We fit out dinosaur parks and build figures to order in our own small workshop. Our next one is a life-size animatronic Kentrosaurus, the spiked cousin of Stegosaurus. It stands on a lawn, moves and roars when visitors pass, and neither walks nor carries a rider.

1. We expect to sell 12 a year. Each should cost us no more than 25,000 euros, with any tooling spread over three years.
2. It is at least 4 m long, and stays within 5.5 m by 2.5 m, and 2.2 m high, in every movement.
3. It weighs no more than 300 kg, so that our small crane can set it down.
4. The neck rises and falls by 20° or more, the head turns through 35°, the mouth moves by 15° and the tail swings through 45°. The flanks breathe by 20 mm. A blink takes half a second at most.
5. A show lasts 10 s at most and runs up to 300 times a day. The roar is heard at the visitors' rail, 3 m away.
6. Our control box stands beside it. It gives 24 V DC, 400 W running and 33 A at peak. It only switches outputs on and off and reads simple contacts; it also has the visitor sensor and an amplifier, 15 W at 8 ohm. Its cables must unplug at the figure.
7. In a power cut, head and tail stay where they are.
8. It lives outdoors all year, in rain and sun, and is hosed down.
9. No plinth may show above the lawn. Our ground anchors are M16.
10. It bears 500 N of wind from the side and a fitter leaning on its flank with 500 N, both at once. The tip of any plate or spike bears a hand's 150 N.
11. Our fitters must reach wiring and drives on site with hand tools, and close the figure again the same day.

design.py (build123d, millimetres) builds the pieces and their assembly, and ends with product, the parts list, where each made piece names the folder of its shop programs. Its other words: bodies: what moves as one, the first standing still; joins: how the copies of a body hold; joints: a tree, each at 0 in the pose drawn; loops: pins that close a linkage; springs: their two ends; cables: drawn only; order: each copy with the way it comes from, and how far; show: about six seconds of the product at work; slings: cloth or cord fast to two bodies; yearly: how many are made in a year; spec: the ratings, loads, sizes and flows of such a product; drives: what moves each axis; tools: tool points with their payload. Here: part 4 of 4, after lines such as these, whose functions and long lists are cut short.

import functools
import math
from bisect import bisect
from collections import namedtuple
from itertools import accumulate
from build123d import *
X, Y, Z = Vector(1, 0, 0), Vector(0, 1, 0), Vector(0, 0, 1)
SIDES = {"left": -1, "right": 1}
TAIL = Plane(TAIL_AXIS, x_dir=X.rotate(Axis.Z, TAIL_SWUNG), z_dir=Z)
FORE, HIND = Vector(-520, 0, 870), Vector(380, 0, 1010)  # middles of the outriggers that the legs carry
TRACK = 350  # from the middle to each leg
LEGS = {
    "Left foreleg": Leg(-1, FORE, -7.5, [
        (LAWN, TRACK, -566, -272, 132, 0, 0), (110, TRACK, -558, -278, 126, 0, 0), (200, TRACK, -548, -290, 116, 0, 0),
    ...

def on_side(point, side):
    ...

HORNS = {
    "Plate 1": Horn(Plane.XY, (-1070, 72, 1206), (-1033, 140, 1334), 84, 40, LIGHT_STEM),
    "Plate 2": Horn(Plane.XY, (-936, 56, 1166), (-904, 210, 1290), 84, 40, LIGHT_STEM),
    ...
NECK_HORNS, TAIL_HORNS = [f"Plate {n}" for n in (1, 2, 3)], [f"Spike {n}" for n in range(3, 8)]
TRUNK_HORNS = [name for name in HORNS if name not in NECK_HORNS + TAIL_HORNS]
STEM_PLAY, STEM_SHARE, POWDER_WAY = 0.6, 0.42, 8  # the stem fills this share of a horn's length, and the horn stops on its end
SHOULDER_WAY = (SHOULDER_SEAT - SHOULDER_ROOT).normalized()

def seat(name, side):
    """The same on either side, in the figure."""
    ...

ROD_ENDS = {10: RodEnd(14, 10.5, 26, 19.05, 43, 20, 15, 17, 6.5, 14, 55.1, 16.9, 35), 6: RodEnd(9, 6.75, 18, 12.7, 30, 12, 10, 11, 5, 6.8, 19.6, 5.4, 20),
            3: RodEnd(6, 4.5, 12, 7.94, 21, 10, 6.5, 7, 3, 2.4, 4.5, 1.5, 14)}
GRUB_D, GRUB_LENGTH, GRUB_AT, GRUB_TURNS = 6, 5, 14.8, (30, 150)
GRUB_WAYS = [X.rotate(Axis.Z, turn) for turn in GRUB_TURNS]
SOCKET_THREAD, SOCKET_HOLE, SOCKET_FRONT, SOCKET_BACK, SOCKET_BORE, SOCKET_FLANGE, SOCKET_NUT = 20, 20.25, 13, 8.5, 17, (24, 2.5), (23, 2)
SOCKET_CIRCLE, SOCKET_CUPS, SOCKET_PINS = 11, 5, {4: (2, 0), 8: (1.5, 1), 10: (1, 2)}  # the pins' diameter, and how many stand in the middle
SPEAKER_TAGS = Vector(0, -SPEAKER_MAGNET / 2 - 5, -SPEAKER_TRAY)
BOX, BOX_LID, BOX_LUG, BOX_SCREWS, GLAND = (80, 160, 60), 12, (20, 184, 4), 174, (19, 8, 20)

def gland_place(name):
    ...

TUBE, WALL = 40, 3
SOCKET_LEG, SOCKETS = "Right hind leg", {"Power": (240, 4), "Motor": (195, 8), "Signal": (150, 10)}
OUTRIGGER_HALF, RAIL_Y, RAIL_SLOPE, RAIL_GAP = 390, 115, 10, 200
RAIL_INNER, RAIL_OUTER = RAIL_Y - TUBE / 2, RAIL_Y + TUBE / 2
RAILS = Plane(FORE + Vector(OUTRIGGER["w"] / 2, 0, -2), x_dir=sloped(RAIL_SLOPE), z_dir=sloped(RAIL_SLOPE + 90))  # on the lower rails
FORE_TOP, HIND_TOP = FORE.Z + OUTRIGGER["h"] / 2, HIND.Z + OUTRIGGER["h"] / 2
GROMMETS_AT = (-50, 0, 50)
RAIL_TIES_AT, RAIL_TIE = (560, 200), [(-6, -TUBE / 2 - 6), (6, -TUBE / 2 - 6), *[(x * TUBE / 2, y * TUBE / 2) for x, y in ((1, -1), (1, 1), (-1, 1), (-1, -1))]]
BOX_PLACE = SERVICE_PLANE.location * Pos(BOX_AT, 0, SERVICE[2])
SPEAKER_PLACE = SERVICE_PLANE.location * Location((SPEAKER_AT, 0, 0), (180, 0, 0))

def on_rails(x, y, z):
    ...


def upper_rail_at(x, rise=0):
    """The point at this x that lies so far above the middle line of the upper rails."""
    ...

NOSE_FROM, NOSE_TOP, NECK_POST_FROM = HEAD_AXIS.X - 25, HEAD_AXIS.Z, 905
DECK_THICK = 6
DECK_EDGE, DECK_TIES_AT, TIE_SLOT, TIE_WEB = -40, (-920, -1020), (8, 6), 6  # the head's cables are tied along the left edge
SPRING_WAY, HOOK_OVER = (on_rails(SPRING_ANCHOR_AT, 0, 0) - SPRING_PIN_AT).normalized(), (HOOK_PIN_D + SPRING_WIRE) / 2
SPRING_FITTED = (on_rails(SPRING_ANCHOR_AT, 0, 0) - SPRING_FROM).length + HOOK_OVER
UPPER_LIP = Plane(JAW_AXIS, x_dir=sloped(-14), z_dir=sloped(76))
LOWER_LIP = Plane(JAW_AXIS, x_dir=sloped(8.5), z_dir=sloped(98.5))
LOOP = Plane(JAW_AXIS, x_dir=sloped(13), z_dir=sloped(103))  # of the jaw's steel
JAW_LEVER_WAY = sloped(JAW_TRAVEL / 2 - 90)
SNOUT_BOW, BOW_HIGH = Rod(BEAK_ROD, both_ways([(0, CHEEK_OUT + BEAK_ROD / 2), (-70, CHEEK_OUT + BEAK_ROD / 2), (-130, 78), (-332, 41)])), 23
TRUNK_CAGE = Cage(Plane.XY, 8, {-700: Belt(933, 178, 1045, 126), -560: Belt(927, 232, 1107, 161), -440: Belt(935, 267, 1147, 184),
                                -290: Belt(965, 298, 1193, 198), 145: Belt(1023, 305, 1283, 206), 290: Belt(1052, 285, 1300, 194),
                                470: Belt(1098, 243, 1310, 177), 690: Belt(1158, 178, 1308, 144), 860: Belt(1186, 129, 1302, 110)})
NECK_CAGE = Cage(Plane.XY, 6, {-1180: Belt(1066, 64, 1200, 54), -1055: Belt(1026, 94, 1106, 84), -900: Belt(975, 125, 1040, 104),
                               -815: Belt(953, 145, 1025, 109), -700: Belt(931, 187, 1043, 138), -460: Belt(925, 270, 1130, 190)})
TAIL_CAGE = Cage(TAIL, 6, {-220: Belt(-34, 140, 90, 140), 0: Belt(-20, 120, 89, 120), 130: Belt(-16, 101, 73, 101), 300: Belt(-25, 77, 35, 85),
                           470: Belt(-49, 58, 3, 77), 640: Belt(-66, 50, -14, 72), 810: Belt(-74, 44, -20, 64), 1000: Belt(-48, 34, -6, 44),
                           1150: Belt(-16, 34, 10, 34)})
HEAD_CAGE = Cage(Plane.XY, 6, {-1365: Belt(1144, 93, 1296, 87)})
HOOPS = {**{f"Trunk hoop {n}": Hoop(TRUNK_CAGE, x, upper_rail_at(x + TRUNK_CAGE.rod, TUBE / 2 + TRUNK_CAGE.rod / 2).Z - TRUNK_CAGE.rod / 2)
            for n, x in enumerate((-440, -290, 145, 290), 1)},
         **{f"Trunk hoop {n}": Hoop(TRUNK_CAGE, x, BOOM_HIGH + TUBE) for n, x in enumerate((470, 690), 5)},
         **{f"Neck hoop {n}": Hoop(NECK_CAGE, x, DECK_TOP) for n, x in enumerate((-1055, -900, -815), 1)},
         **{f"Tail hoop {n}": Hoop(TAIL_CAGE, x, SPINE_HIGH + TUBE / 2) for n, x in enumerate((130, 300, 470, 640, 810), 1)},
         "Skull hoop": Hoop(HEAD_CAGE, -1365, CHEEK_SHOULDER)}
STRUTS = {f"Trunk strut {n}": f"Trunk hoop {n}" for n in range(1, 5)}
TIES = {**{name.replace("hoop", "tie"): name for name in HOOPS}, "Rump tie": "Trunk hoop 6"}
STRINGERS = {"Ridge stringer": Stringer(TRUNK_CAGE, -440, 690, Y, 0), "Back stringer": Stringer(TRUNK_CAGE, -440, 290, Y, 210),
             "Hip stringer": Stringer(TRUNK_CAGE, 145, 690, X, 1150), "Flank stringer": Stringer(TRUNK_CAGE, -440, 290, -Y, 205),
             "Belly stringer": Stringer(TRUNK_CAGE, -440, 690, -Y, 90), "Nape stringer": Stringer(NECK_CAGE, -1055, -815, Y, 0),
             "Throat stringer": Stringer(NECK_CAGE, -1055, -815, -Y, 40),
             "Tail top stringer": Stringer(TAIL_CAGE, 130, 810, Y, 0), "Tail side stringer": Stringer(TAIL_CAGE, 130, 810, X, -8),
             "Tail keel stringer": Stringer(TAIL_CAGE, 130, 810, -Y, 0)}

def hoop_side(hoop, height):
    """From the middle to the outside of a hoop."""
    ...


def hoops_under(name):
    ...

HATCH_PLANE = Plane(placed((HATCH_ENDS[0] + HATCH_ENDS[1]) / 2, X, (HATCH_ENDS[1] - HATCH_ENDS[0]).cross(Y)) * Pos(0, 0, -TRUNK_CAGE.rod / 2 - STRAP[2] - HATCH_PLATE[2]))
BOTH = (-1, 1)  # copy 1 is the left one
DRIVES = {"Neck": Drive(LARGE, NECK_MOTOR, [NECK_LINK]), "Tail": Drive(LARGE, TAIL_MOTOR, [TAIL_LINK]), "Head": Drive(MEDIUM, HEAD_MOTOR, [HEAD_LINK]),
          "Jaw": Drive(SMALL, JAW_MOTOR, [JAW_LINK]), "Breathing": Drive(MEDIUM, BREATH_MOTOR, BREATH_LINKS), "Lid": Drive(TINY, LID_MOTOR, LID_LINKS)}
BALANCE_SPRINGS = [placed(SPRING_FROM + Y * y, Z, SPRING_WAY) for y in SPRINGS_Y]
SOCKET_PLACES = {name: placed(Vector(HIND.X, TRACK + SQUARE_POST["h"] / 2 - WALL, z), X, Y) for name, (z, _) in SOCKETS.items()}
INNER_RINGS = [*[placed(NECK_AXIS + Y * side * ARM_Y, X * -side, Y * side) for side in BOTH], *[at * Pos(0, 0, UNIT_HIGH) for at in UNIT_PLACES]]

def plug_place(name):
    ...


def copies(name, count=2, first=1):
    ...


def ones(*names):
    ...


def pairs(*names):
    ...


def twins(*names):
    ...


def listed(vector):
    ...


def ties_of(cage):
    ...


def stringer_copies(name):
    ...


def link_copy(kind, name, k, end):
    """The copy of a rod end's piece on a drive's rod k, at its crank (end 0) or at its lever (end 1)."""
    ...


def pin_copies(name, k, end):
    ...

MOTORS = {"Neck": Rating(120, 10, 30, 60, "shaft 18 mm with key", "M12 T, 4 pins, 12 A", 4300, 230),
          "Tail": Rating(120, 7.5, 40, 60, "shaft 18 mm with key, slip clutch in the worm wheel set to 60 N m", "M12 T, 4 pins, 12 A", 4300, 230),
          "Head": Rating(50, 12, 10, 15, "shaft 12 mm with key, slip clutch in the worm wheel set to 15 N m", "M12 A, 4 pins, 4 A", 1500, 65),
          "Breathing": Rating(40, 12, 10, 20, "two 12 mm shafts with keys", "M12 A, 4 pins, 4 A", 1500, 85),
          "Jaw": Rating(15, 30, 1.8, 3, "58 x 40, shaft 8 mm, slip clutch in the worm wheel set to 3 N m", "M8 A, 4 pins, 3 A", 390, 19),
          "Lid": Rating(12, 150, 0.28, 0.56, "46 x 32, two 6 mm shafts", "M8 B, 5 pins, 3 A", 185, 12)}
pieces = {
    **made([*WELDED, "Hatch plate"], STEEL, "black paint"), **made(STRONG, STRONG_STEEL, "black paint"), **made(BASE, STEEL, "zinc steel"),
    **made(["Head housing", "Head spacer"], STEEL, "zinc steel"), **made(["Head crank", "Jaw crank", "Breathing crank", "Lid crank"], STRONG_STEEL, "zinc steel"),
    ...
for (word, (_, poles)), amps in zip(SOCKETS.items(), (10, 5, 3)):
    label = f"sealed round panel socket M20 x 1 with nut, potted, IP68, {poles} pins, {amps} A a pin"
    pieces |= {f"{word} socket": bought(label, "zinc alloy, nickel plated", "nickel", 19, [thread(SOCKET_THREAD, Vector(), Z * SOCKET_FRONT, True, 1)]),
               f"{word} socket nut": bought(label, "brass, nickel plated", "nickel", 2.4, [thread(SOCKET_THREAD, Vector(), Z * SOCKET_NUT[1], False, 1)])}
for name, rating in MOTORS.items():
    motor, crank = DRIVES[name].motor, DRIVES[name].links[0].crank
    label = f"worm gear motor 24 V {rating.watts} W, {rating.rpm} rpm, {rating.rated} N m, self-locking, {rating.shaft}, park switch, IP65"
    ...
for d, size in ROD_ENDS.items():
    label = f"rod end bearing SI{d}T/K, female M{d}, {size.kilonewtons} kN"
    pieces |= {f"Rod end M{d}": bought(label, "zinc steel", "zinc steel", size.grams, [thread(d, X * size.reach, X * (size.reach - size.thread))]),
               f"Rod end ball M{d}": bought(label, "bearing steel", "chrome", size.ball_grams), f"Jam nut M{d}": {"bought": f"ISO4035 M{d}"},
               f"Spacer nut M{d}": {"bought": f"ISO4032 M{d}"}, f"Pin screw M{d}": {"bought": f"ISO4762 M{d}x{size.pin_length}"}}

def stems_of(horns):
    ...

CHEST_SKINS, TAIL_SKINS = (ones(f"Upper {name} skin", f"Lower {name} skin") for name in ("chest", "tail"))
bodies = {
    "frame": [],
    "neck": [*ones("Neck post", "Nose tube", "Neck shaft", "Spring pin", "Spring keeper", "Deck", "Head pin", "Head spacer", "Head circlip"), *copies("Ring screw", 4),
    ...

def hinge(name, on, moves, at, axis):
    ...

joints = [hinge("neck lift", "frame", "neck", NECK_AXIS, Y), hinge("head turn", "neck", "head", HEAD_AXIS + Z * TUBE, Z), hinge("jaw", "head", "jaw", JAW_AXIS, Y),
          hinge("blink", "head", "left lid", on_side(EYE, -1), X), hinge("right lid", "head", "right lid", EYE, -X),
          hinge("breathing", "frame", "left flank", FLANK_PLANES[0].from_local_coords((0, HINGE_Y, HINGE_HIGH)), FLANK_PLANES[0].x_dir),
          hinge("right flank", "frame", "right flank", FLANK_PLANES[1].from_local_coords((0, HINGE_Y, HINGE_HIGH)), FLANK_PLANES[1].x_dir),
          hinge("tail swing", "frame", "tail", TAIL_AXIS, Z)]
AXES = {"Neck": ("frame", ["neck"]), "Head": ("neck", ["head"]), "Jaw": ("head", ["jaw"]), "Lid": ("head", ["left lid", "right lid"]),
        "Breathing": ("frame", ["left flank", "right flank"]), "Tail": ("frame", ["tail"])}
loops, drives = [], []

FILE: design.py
for name, (carrier, moved) in AXES.items():
    crank, links, rating, unit = f"{name.lower()} crank", DRIVES[name].links, MOTORS[name], ones(f"{name} motor", f"{name} motor shaft")
    bodies[crank] = [f"{name} motor shaft-1", *copies(f"{name} crank", len(links)), *copies(f"{name} set screw", len(links))]
    joints.append(hinge(crank, carrier, crank, DRIVES[name].place.position, links[0].face.z_dir) | {"holds_by": unit})
    drives.append({"joint": crank, "by": unit, "rated": rating.rated, "peak": rating.peak, "speed": 6 * rating.rpm})
    for k, (body, rod) in enumerate(zip(moved, links)):
        bodies[crank] += pin_copies(name, k, 0)
        bodies[f"{body} rod"] = [f"{name} rod-{k + 1}", *[link_copy(kind, name, k, end) for kind in ("Rod end", "Jam nut") for end in (0, 1)]]
        joints.append(hinge(f"{body} rod", crank, f"{body} rod", rod.crank_ball, rod.face.z_dir))
        loops.append({"between": [f"{body} rod", body], "at": listed(rod.lever_ball), "axis": listed(rod.face.z_dir)})
slings = [*[[copy, "neck", "head"] for copy in twins("head skin")], *[[copy, "frame", "neck"] for copy in CHEST_SKINS], ["Chin skin-1", "head", "jaw"],
          *[[copy, "frame", f"{side} flank"] for copy, side in zip(twins("flank skin"), SIDES)], *[[copy, "frame", "tail"] for copy in TAIL_SKINS]]


# ---------------------------------------------------------------- joins: MIG welds, epoxy on the nylon, contact adhesive on the foam
# The lid inserts are melted in, not pressed, and each screw in a tapped hole is set with thread-locker
def all_with(firsts, seconds, how):
    return [[a, b, how] for a in firsts for b in seconds]


def one_by_one(firsts, seconds, how):
    return [[a, b, how] for a, b in zip(firsts, seconds, strict=True)]


def twice(names):
    return [name for name in names for _ in range(2)]


RAIL_COPIES, POST_COPIES = copies("Base rail"), ones(*[f"{name} post" for name in LEGS])
TIE_RESTS = {**{f"Trunk tie {n}": copies("Upper rail") for n in range(1, 5)}, "Trunk tie 5": ["Boom-2"], "Trunk tie 6": ["Boom-2"], "Rump tie": ["Lower tail plate-1"],
             **{f"Neck tie {n}": ["Deck-1"] for n in range(1, 4)}, **{f"Tail tie {n}": ["Tail spine-1"] for n in range(1, 6)}, "Skull tie": twins("cheek")}
STEM_RESTS = {**dict.fromkeys(NECK_HORNS, ["Deck-1"] * 2), **dict.fromkeys(TAIL_HORNS, ["Tail spine-1"] * 2), "Plate 4": ["Top cross-1"] * 2, "Plate 5": copies("Upper rail"),
              "Plate 6": copies("Upper rail"), "Spike 1": ["Top cross-2"] * 2, "Spike 2": ["Boom-2"] * 2, "Spike 7": ["Tail tip tube-1"] * 2, "Shoulder": copies("Shoulder post")}
joins = [
    *all_with(RAIL_COPIES, copies("Base cross", 3), "weld"), *one_by_one(copies("Anchor lug", 4), twice(["Base cross-1", "Base cross-3"]), "weld"),
    *one_by_one(copies("Base plate", 4), RAIL_COPIES * 2, "weld"), *one_by_one(copies("Rail plug", 4), RAIL_COPIES * 2, "press"),
    *one_by_one(POST_COPIES, copies("Foot plate", 4), "weld"), *one_by_one(POST_COPIES, twice(ones("Fore outrigger", "Hind outrigger")), "weld"),
    *all_with(copies("Lower rail"), ones("Fore outrigger", "Hind outrigger", "Spring anchor", "Bulkhead", "Service plate"), "weld"),
    *all_with(copies("Fore upright"), ones("Fore outrigger", "Top cross"), "weld"), *all_with(copies("Hind upright"), ["Hind outrigger-1", "Top cross-2", "Middle cross-1"], "weld"),
    *one_by_one(copies("Upper rail") * 2, pairs("Fore upright", "Hind upright"), "weld"), *all_with(copies("Upper rail"), ["Bulkhead-1"], "weld"),
    *all_with(["Neck motor plate-1"], ["Lower rail-2", "Upper rail-2"], "weld"), *all_with(pairs("Neck arm", "Shoulder post"), ["Fore outrigger-1"], "weld"),
    *one_by_one(copies("Boom") * 2, ["Middle cross-1", "Top cross-2", "Lower tail plate-1", "Upper tail plate-1"], "weld"),
    *all_with(["Boom strut-1"], ones("Lower tail plate", "Upper tail plate"), "weld"), *one_by_one(copies("Hinge lug", 4), twice(copies("Upper rail")), "weld"),
    *all_with(copies("Hatch strap"), copies("Belly stringer"), "weld"), *all_with([*copies("Grommet", 3), "Leg grommet-1"], ["Hind outrigger-1"], "snap"),
    *one_by_one(copies("Rail cable tie", 4), copies("Upper rail") * 2, "tie"), *all_with(copies("Deck cable tie"), ["Deck-1"], "tie"),
    *all_with(["Neck post-1"], ["Nose tube-1", *copies("Neck lever")], "weld"), *all_with(copies("Neck lever"), ones("Neck shaft", "Spring pin"), "weld"),
    ["Spring keeper-1", "Spring pin-1", "weld"],
    *all_with(["Nose tube-1"], ones("Deck", "Head pin"), "weld"), *all_with(copies("Head bearing outer ring"), ["Head housing-1"], "press"),
    ["Head circlip-1", "Head pin-1", "snap"],
    *all_with(twins("cheek"), ones("Skull plate", "Lid motor plate", "Snout bow"), "weld"), *all_with(["Jaw hub-1"], ones("Jaw lever", "Jaw loop"), "weld"),
    *all_with(copies("Jaw bush"), ["Jaw hub-1"], "press"), *one_by_one(copies("E-clip", 10), twice(["Jaw pin-1", *copies("Flank pin", 4)]), "snap"),
    *one_by_one(copies("Eye"), twins("cheek"), "glue"), *one_by_one(copies("Lid insert"), copies("Lid"), "press"),
    *one_by_one(copies("Lid dowel", 4), twice(copies("Eye")), "glue"),
    *one_by_one(copies("Hinge ear", 4) + copies("Rod ear"), twice(copies("Flank panel")) + copies("Flank panel"), "weld"),
    *all_with(["Tail spine-1"], ones("Tail sleeve", "Tail lever", "Tail end plate"), "weld"), ["Tail tip tube-1", "Tail end plate-1", "weld"],
    *[join for name, hoop in TIES.items() for join in all_with(ones(name), [*ones(hoop), *TIE_RESTS[name]], "weld")],
    *[join for name, hoop in STRUTS.items() for join in one_by_one(copies(name) * 2, ones(hoop, hoop) + copies("Lower rail"), "weld")],
    *[join for name in STRINGERS for join in all_with(stringer_copies(name), ones(*hoops_under(name)), "weld")],
    *[join for name, rests in STEM_RESTS.items() for join in one_by_one(copies(f"{name} stem"), rests, "weld")],
    *one_by_one(pairs(*HORNS) + twins("shoulder spike"), stems_of([*HORNS, "Shoulder"]), "glue"),
    *one_by_one(twins("back", "belly", "flank pad"), pairs("Back stringer", "Belly stringer", "Flank panel"), "glue"), *one_by_one(twins("back"), twins("belly"), "glue"),
    *[[*twins(name), "glue"] for name in ("back", "belly", "head half", "nape", "tail top", "head skin")],
    *all_with(twins("head half"), ones("Snout bow", "Skull hoop", "Palate"), "glue"),
    *all_with(twins("nape"), ones("Nape stringer", "Dewlap"), "glue"), *all_with(["Dewlap-1"], copies("Throat stringer"), "glue"),
    *one_by_one(twins("shoulder", "thigh"), twins("back") * 2, "glue"), *one_by_one(twins("shoulder", "thigh"), ones(*[f"{name} outside" for name in LEGS]), "glue"),
    *[join for name in LEGS for join in ([*ones(f"{name} inside", f"{name} outside"), "glue"], *all_with(ones(f"{name} post"), ones(f"{name} inside", f"{name} outside"), "glue"))],
    *all_with(twins("tail top"), ones("Tail spine", "Tail underside"), "glue"), ["Tail underside-1", "Tail spine-1", "glue"],
    *one_by_one(twins("head skin"), twins("head half"), "glue"), *one_by_one(twins("head skin"), twins("nape"), "glue"), *all_with(twins("head skin"), ["Dewlap-1"], "glue"),
    *all_with(CHEST_SKINS[:1], twins("nape", "back"), "glue"), *all_with(CHEST_SKINS[1:], ["Dewlap-1", *twins("belly")], "glue"), [*CHEST_SKINS, "glue"],
    *all_with(TAIL_SKINS[:1], twins("tail top", "back"), "glue"), *all_with(TAIL_SKINS[1:], ["Tail underside-1", *twins("belly")], "glue"), [*TAIL_SKINS, "glue"],
    *one_by_one(twins("flank skin") * 3, twins("back", "belly", "flank pad"), "glue"), *all_with(["Chin skin-1"], ["Jaw-1", *twins("head half")], "glue"),
    *all_with(ones("Jaw", "Tongue"), ["Jaw loop-1"], "glue"), ["Jaw-1", "Tongue-1", "glue"], ["Hatch plug-1", "Hatch plate-1", "glue"]]


# ---------------------------------------------------------------- the order of assembly
# For service the hatch comes off, and through it each flank is unpinned. As on all such figures, the other drives and the bearings are reached
# by peeling a glued seam: the chest skins for the pillow blocks, the tail skins for the tail's bearings and rod, the dewlap, a head half or a belly half for a motor.
def put(names, *moves):
    """The moves lead from the place outward."""
    names = [names] if isinstance(names, str) else list(names)
    if len(moves) > 1:
        return {"put": names, "path": [listed(move) for move in moves]}
    return {"put": names, **({"from": listed(moves[0].normalized()), "travel": round(moves[0].length)} if moves else {})}


def sideways(names, travel, *first):
    """A left and a right copy, each from its own side."""
    return [put(name, *first, Y * side * travel) for name, side in zip(names, BOTH, strict=True)]


def group(name, steps_in_it):
    return {"group": name, "steps": steps_in_it}


def hoops_on(names, way):
    return [put(f"{name}-1", way) for name in names]


def ties_on(cage):
    return [put(ties_of(cage), cage.frame.y_dir * 700)]


def stringers_on(cage):
    steps_in_it = []
    for name, (own, _, _, way, at) in STRINGERS.items():
        if own is cage:
            aside = way.X or at > 100
            steps_in_it += [put(copy, (cage.frame.y_dir * side if aside else Z * way.Y) * 500) for copy, side in zip(stringer_copies(name), BOTH)]
    return steps_in_it


def motor_on(name, *moves, plug_by=()):
    axis, socket = Plane(DRIVES[name].place).z_dir, Plane(plug_place(name)).z_dir * (DRIVES[name].motor.plug.socket + 1)
    return [put(ones(f"{name} motor", f"{name} motor shaft"), *moves), put(copies(f"{name} motor screw", 4), axis * 25), put(f"{name} plug-1", socket, *plug_by)]


def crank_on(name):
    return [step for k, rod in enumerate(DRIVES[name].links)
            for step in (put(f"{name} crank-{k + 1}", rod.face.z_dir * (rod.crank.thick + 4)), put(f"{name} set screw-{k + 1}", rod.face.y_dir * 12))]


def rod_made(name, k):
    rod = DRIVES[name].links[k]
    way, parts = (rod.crank_ball - rod.lever_ball).normalized(), [put(f"{name} rod-{k + 1}")]
    for end, out in ((0, way), (1, -way)):
        parts += [put(link_copy("Jam nut", name, k, end), out * 30), put([link_copy(kind, name, k, end) for kind in ("Rod end", "Rod end ball")], out * 25)]
    return group(f"{name.lower()} rod {k + 1}", parts)


def rod_on(name, k, *moves, ends=(0, 1), screws_by=()):
    """The nuts and the rod come by the same way."""
    rod = DRIVES[name].links[k]
    ways, length = (rod.face.z_dir, rod.lever_way), ROD_ENDS[rod.crank.pin].pin_length
    return [rod_made(name, k), *[put(link_copy("Spacer nut", name, k, end), ways[end], *moves) for end in ends], put(f"@{name.lower()} rod {k + 1}", *moves),
            *[put(link_copy("Pin screw", name, k, end), ways[end] * (length + 1), *(screws_by or moves[-1:])) for end in ends]]


def head_bearing(n):
    return [f"Head bearing {ring} ring-{n}" for ring in ("inner", "outer")]


def ring_screws_in(first):
    places = [(Plane(at), way) for at in INNER_RINGS for way in GRUB_WAYS][first - 1:first + 3]
    return [put(copy, (at.from_local_coords(way) - at.origin) * (GRUB_LENGTH + 0.5), at.z_dir * 20) for copy, (at, way) in zip(copies("Ring screw", 4, first), places)]


def along_stems(names, horns):
    """Each half is fed over its stems one by one, from their common side."""
    return [put(name, sum((seat(horn, side).way for horn in horns), Vector()).normalized() * 300) for name, side in zip(names, BOTH)]


def horns_on(names):
    return [put(copy, seat(name, side).way * seat(name, side).length * (STEM_SHARE + 0.2)) for name in names for copy, side in zip(copies(name), BOTH)]


AFT, UP_RAILS = RAILS.x_dir, RAILS.z_dir
base_steps = [put("Base rail-2"), put(copies("Base cross", 3), Z * 60), put("Base rail-1", -Y * 60), put(copies("Anchor lug", 4), Z * 60), put(copies("Base plate", 4), Z * 30)]
chassis_steps = [
    put("Hind outrigger-1"), put(copies("Lower rail"), -X * 60), put(copies("Hind upright"), Z * 60), put("Middle cross-1", X * 60), put("Top cross-2", Z * 60),
    put(copies("Upper rail"), -X * 60), put("Bulkhead-1", UP_RAILS * 260), put("Spring anchor-1", -UP_RAILS * 60), put("Neck motor plate-1", UP_RAILS * 260),
    put("Service plate-1", Y * 300), put(copies("Boom"), X * 60), put("Lower tail plate-1", X * 500), put("Upper tail plate-1", X * 100), put("Boom strut-1", -Y * 100),
    *hoops_on([f"Trunk hoop {n}" for n in (4, 3, 2, 1)], -AFT * 900), *hoops_on(["Trunk hoop 5", "Trunk hoop 6"], X * 600),
    put("Fore outrigger-1", -X * 100), put(pairs("Fore upright", "Shoulder post"), -X * 100), put("Top cross-1", Z * 60), put(copies("Neck arm"), -X * 60), *ties_on(TRUNK_CAGE),
    *[step for name in STRUTS for step in sideways(copies(name), 300)],
    put(copies("Hinge lug"), -Y * 200), put(copies("Hinge lug", 2, 3), Y * 200), put(stems_of(["Plate 6"]), UP_RAILS * 500),
    put(stems_of([name for name in (*TRUNK_HORNS, "Shoulder") if name != "Plate 6"]), Z * 500), *stringers_on(TRUNK_CAGE),
    put(copies("Hatch strap"), -Z * 60), put(POST_COPIES, -Z * 60), put(copies("Foot plate", 4), -Z * 30),
    *[step for word in SOCKETS for step in (put(f"{word} socket-1", -Y * 27, -Z * 250), put(f"{word} socket nut-1", Y * 20))]]
neck_steps = [
    put("Neck post-1"), put("Nose tube-1", Z * 60), put("Neck shaft-1", Y * 150), put("Deck-1", Z * 100), put("Head pin-1", Z * 60),
    *hoops_on(["Neck hoop 2", "Neck hoop 3"], X * 300), *hoops_on(["Neck hoop 1"], -X * 300),
    *[put(copy, Y * side * 70, X * 200) for copy, side in zip(copies("Neck lever"), BOTH)], put("Spring pin-1", -Y * 120), put("Spring keeper-1", -Y * 20),
    *ties_on(NECK_CAGE), put(stems_of(NECK_HORNS), Z * 200), *stringers_on(NECK_CAGE),
    *motor_on("Head", -Z * 50, Y * 9, X * 400), *crank_on("Head"),
    *[put([f"Pillow block-{k + 1}", f"Pillow block ring-{k + 1}"], Y * side * 38, X * 300) for k, side in enumerate(BOTH)], *ring_screws_in(1)]
jaw_steps = [put("Jaw hub-1"), put("Jaw lever-1", JAW_LEVER_WAY * 40), put("Jaw loop-1", -LOOP.x_dir * 40), *sideways(copies("Jaw bush"), 20)]
head_steps = [
    put("Skull plate-1"), put(twins("cheek"), Z * 40), put("Lid motor plate-1", Z * 70), put("Skull hoop-1", -X * 200), *ties_on(HEAD_CAGE),
    put("Snout bow-1", -UPPER_LIP.x_dir * 200), group("jaw frame", jaw_steps), put("@jaw frame", -LOOP.x_dir * 200), put("Jaw pin-1", Y * 80),
    *[put(copy, -X * 20) for copy in copies("E-clip")],
    group("head bearings", [put("Head housing-1"), put(head_bearing(1), -Z * 20), put("Head spacer-1", Z * 60), put(head_bearing(2), Z * 20)]),
    put("@head bearings", Z * 300), put(copies("Housing screw", 4), Z * 20), *motor_on("Jaw", -Y * 60), *crank_on("Jaw"), *rod_on("Jaw", 0, Y * 3, -X * 200, ends=(1, 0), screws_by=[Y * 100]),
    *motor_on("Lid", X * 80), *crank_on("Lid"),
    *[step for k, side in enumerate(BOTH) for step in (
        group(f"eye {k + 1}", [put(f"Lid-{k + 1}"), put(f"Lid insert-{k + 1}", X * side * 10), put(f"Eye-{k + 1}", -Z * 50),
                               *[put(copy, X * side * way * 20) for copy, way in zip(copies("Lid dowel", 2, 2 * k + 1), BOTH)]]),
        put(f"@eye {k + 1}", Y * side * 60), *rod_on("Lid", k, Z * 100))]]
tail_steps = [
    put("Tail spine-1"), put("Tail sleeve-1", Z * 100), put("Tail lever-1", -TAIL.y_dir * 40), *hoops_on([f"Tail hoop {n}" for n in range(1, 6)], TAIL.x_dir * 1300),
    put("Tail end plate-1", TAIL.x_dir * 30), put("Tail tip tube-1", TAIL.x_dir * 30), *ties_on(TAIL_CAGE), put(stems_of(TAIL_HORNS), Z * 300), *stringers_on(TAIL_CAGE)]
order = [
    *base_steps,
    put(copies("Rail plug"), -X * 30), put(copies("Rail plug", 2, 3), X * 30),
    group("chassis", chassis_steps), put("@chassis", Z * 100), put(copies("Foot bolt", 16), Z * 45), put(copies("Foot washer", 16), -Z * 21), put(copies("Foot nut", 16), -Z * 19),
    put("Leg grommet-1", Z * 8, Y * 80), put(copies("Grommet", 3), Z * 20),
    put("Speaker-1", -UP_RAILS * 100), put(copies("Speaker screw", 4), -UP_RAILS * 12), put("Junction box-1", UP_RAILS * 20, Y * 500),
    put(copies("Box screw"), UP_RAILS * 80),
    *motor_on("Neck", Y * 45, AFT * 260, Y * 400), *crank_on("Neck"), *motor_on("Breathing", AFT * 30, UP_RAILS * 20, Y * 400), *crank_on("Breathing"),
    *motor_on("Tail", -Z * 36, X * 3.5, -Z * 6, Y * 45, X * 600, plug_by=[Y * 50, X * 600]), *crank_on("Tail"),
    *[step for k, side in enumerate(BOTH) for step in (
        group(f"panel {k + 1}", [put(f"Flank panel-{k + 1}"), put([*copies("Hinge ear", 2, 2 * k + 1), f"Rod ear-{k + 1}"], -Y * side * 30)]), put(f"@panel {k + 1}", Y * side * 150),
        put(copies("Flank pin", 2, 2 * k + 1), AFT * 30), put(copies("E-clip", 4, 4 * k + 3), -Y * side * 20),
        *rod_on("Breathing", k, AFT * side * 14, UP_RAILS * 45, AFT * side * 116, Y * side * 400, screws_by=[UP_RAILS * 45, AFT * side * 90, Y * side * 400]))],
    *[step for k, way in enumerate(BOTH) for step in (
        put([f"Flange unit-{k + 1}", f"Flange unit ring-{k + 1}"], Z * way * 40), put(copies("Unit bolt", 2, 2 * k + 1), -Z * way * 47),
        put(copies("Unit washer", 2, 2 * k + 1), Z * way * 28), put(copies("Unit nut", 2, 2 * k + 1), Z * way * 28))],
    *rod_on("Tail", 0, Z * 10, X * 500, ends=[0], screws_by=[-Y * 400]), group("tail", tail_steps), put("@tail", TAIL.x_dir * 200), put("Tail shaft-1", Z * 200), put("Cross bolt-1", TAIL.y_dir * 50), put("Cross bolt nut-1", -TAIL.y_dir * 20),
    *ring_screws_in(5), put(link_copy("Spacer nut", "Tail", 0, 1), -Y * 300), put(link_copy("Pin screw", "Tail", 0, 1), Z * 400),
    *rod_on("Neck", 0, -X * 400, ends=[0]), group("neck", neck_steps), put("@neck", Z * 3, -X * 400),
    *[put(copies(name, 2, 2 * k + 1), Z * 40, Y * side * 300) for name in ("Block washer", "Block bolt") for k, side in enumerate(BOTH)],
    put(link_copy("Spacer nut", "Neck", 0, 1), Z * 300), put(link_copy("Pin screw", "Neck", 0, 1), Y * 300),
    put(copies("Balance spring"), Z * 40), group("head", head_steps), put("@head", Z * 90, -X * 100), put("Head circlip-1", Z * 12), *rod_on("Head", 0, Z * 5, -X * 105, Y * 300),
    {"put": [*copies("Rail cable tie", 4), *copies("Deck cable tie")], "in_place": "tied"},
    put("Jaw-1", -LOOP.z_dir * 60), put("Tongue-1", -LOWER_LIP.x_dir * 200), put("Right head half-1", Y * 150), put("Palate-1", -Y * 150), put("Left head half-1", -Y * 150),
    put("Chin skin-1", -LOWER_LIP.z_dir * 150), *sideways(twins("head skin"), 150),
    put("Dewlap-1", -Z * 300), *along_stems(twins("nape"), NECK_HORNS), put("Tail underside-1", -Z * 300), *along_stems(twins("tail top"), TAIL_HORNS),
    *[put(copy, Z * way * 300) for skins in (CHEST_SKINS, TAIL_SKINS) for copy, way in zip(skins, (1, -1))],
    *[put(copy, -Z * 480, -Y * side * 70, -X * 2000) for copy, side in zip(twins("belly"), BOTH)],
    *[put(copy, Vector(0, side * 400, 400)) for copy, side in zip(twins("back"), BOTH)],
    *[put(f"{name} {half}-1", Y * leg.side * travel) for name, leg in LEGS.items() for half, travel in (("inside", -90), ("outside", 200))],
    *[put(copy, on_side(SHOULDER_WAY, side) * 250) for copy, side in zip(twins("shoulder"), BOTH)], *sideways(twins("thigh"), 250),
    *sideways(twins("flank pad"), 150), *sideways(twins("flank skin"), 100),
    group("hatch", [put("Hatch plate-1"), put("Hatch plug-1", -Z * 30)]), put("@hatch", -HATCH_PLANE.z_dir * 150), put(copies("Hatch screw", 4), -HATCH_PLANE.z_dir * 120),
    *horns_on(HORNS), *[put(copy, on_side(SHOULDER_WAY, side) * 100) for copy, side in zip(twins("shoulder spike"), BOTH)]]

# ---------------------------------------------------------------- cables
# The control box stands apart. It holds the one rail (24 V DC, 33 A, from a fused 800 VA safety transformer, so the figure needs no earth), a fuse
# and a relay for each motor, an input for each park switch and for the motion sensor, the amplifier, and the contactor that the stop button drops.
# The motors start half a second apart; the rail would bear all their peaks at once (32.4 A). Each runs whole turns, until its park switch stops it
# in the pose as it stands, and after a stop or a power cut it first runs on to there. No brakes, no encoders.
#   power socket, 10 A a pin, 4 x 2.5 mm2:     neck motor (5 A, peak 10 A) and tail motor (5 A, peak 10 A), each on by 2 x 2.5 + 2 x 0.5 mm2
#   motor socket, 5 A a pin, 8 x 1 mm2:        head motor (2 A, peak 4 A) and breathing motor (1.7 A, peak 3.4 A), each on by 4 x 0.75 mm2;
#                                              jaw motor (0.6 A, peak 3 A) and lid motor (0.5 A, peak 2 A), each on by 4 x 0.5 mm2
#   signal socket, 3 A a pin, 10 x 0.5 mm2:    the six park switches and their common, on by two cores of each motor's cable;
#                                              loudspeaker (8 ohm, 15 W) from the amplifier, on by 2 x 0.75 mm2
# The three leads run through the right hind post and the hind outrigger to the junction box. Each motor's cable ends in a keyed plug.
def cable(d, *points):
    return {"d": d, "finish": "black rubber", "through": [[body, listed(Vector(at)), listed(Vector(way).normalized())] for body, at, way in points]}


def gland(name):
    """Where a cable meets the junction box, on its way in or out."""
    at, out = BOX_PLACE * gland_place(name).location * Pos(0, 0, GLAND[2]), -1 if name in SOCKETS else 1
    return "frame", at.position, Plane(at).z_dir * out


def along_rails(*points):
    return [("frame", on_rails(*at), -AFT) for at in points]


def plug_end(name):
    at, plug = Plane(plug_place(name)), DRIVES[name].motor.plug
    return AXES[name][0], at.from_local_coords((plug.arm_length, 0, plug.arm_at)), -at.x_dir


def supply(name, lane, grommet):
    """lane: -1, 0 or 1, across the hollow that the three leads share."""
    cups, x, bend = SOCKET_PLACES[name].position - Y * (SOCKET_BACK + SOCKET_CUPS), HIND.X + 11 * lane, 29
    return cable(9, ("frame", cups, -Y), ("frame", (x, cups.Y - bend, cups.Z + bend), Z), ("frame", (x, TRACK, 800), Z),
                 ("frame", (x, TRACK, HIND.Z - bend - 8), Z), ("frame", (x, TRACK - bend, HIND.Z - 8), -Y), ("frame", (x, grommet + bend + 6, HIND.Z - 8), -Y),
                 ("frame", (HIND.X, grommet, HIND_TOP - WALL), Z), ("frame", (HIND.X, grommet, HIND_TOP + 8), Z), ("frame", (HIND.X - 34, grommet, HIND_TOP + 40), -X), gland(name))


def under_rail(y, d):
    return along_rails(*[(x, y, RAIL_GAP - (TUBE + d) / 2) for x in RAIL_TIES_AT])


def to_head(name, lane):
    """Tied under the left rail, in a loop past the neck's axis, tied along the deck, and in at the nape, to a second loop. lane: 0 or 1."""
    d, high = 5, 9 * lane
    aside, deck = DECK_EDGE - d * (1.5 - lane), NOSE_TOP + DECK_THICK / 2
    return [gland(name), *under_rail(-RAIL_Y + d * (lane - 0.5), d), *along_rails((50, -156 + 8 * lane, 150 + high)), ("frame", (-600, -160, 975 + high), -X),
            ("frame", (-680, -140, 1040 + high), -X), ("neck", (-790, -92, 1010 + high), (-1, 0.3, 0)),
            *[("neck", (x, aside, deck), -X) for x in (DECK_TIES_AT[0] + 25, DECK_TIES_AT[1] - 35)], ("head", (-1150, aside - 8, 1092), (-1, 0, 0.4))]


cables = [
    *[supply(name, lane, grommet) for name, lane, grommet in zip(SOCKETS, (0, 1, -1), GROMMETS_AT[::-1])],
    cable(8, gland("Neck"), *along_rails((520, 120, 125), (400, 148, 152), (350, 148, 152)), plug_end("Neck")),
    cable(8, gland("Tail"), ("frame", (360, -8, 1102), X), plug_end("Tail")),
    cable(6, gland("Breathing"), *along_rails((560, 130, 96), (460, 190, 132)), plug_end("Breathing")),
    cable(4, gland("Speaker"), ("frame", Plane(SPEAKER_PLACE).from_local_coords(SPEAKER_TAGS + Vector(4.2, -5, 0)), -AFT)),
    cable(6, gland("Head"), *under_rail(RAIL_Y, 6), *along_rails((50, 156, 168)), ("frame", (-580, 160, 1000), -X), ("frame", (-660, 130, 960), (-1, -0.3, 0)),
          ("neck", (-762, 108, 1022), (-1, 0, 0.2)), plug_end("Head")),
    cable(5, *to_head("Jaw", 0), ("head", (-1184, -62, 1170), (-0.1, 0, 1)), ("head", (-1250, -62, 1262), -X), plug_end("Jaw")),
    cable(5, *to_head("Lid", 1), ("head", (-1178, -46, 1170), (0, 0.1, 1)), ("head", (-1212, -16, 1226), (-1, 0.8, 0)), plug_end("Lid"))]

# ---------------------------------------------------------------- the show: the second at which each motor starts, and its turns
RUNS = {"Tail": (0, 1), "Neck": (0.5, 1), "Head": (1, 1), "Jaw": (1.5, 2), "Breathing": (2, 1), "Lid": (3.5, 1)}
CUES = sorted({start + k * turns * 60 / MOTORS[name].rpm for name, (start, turns) in RUNS.items() for k in (0, 1)})
show = [{"move": {f"{name.lower()} crank": round(min(6 * MOTORS[name].rpm * (now - start), 360 * turns), 1) for name, (start, turns) in RUNS.items() if start < now},
         "seconds": round(now - before, 1), "steady": True} for before, now in zip(CUES, CUES[1:])]

LEANED_ON = Vector(HOOPS["Trunk hoop 2"].station, -hoop_side(HOOPS["Trunk hoop 2"], 925), 925)

product = {
    "name": "Animatronic Kentrosaurus",
    "yearly": 12,
    "pieces": pieces,
    "bodies": bodies,
    "joins": joins,
    "joints": joints,
    "loops": loops,
    "drives": drives,
    "slings": slings,
    "springs": [{"copy": copy, "from": ["neck", listed(at.position)], "to": ["frame", listed(at.position + SPRING_WAY * SPRING_FITTED)]}
                for copy, at in zip(copies("Balance spring"), BALANCE_SPRINGS)],
    "tools": [{"on": "Snout bow-1", "at": listed(UPPER_LIP.from_local_coords((SNOUT_BOW.corners[3][0], 0, BOW_HIGH))), "payload_kg": 0}],  # it carries nothing
    "cables": cables,
    "order": order,
    "show": show,
    # Frames, stems and rods bear a hand's 150 N. The head's and the jaw's gearbox don't, so a clutch in each slips first
    "spec": {"grams": 250000, "volts": 24, "watts": 400,
             "loads": [{"on": "Upper rail-1", "newtons": 500, "way": listed(Y), "at": listed(upper_rail_at(0) - Y * RAIL_OUTER)},  # wind
                       {"on": "Trunk hoop 2-1", "newtons": 500, "way": listed(Y), "at": listed(LEANED_ON)}]}}  # a fitter who leans on the flank
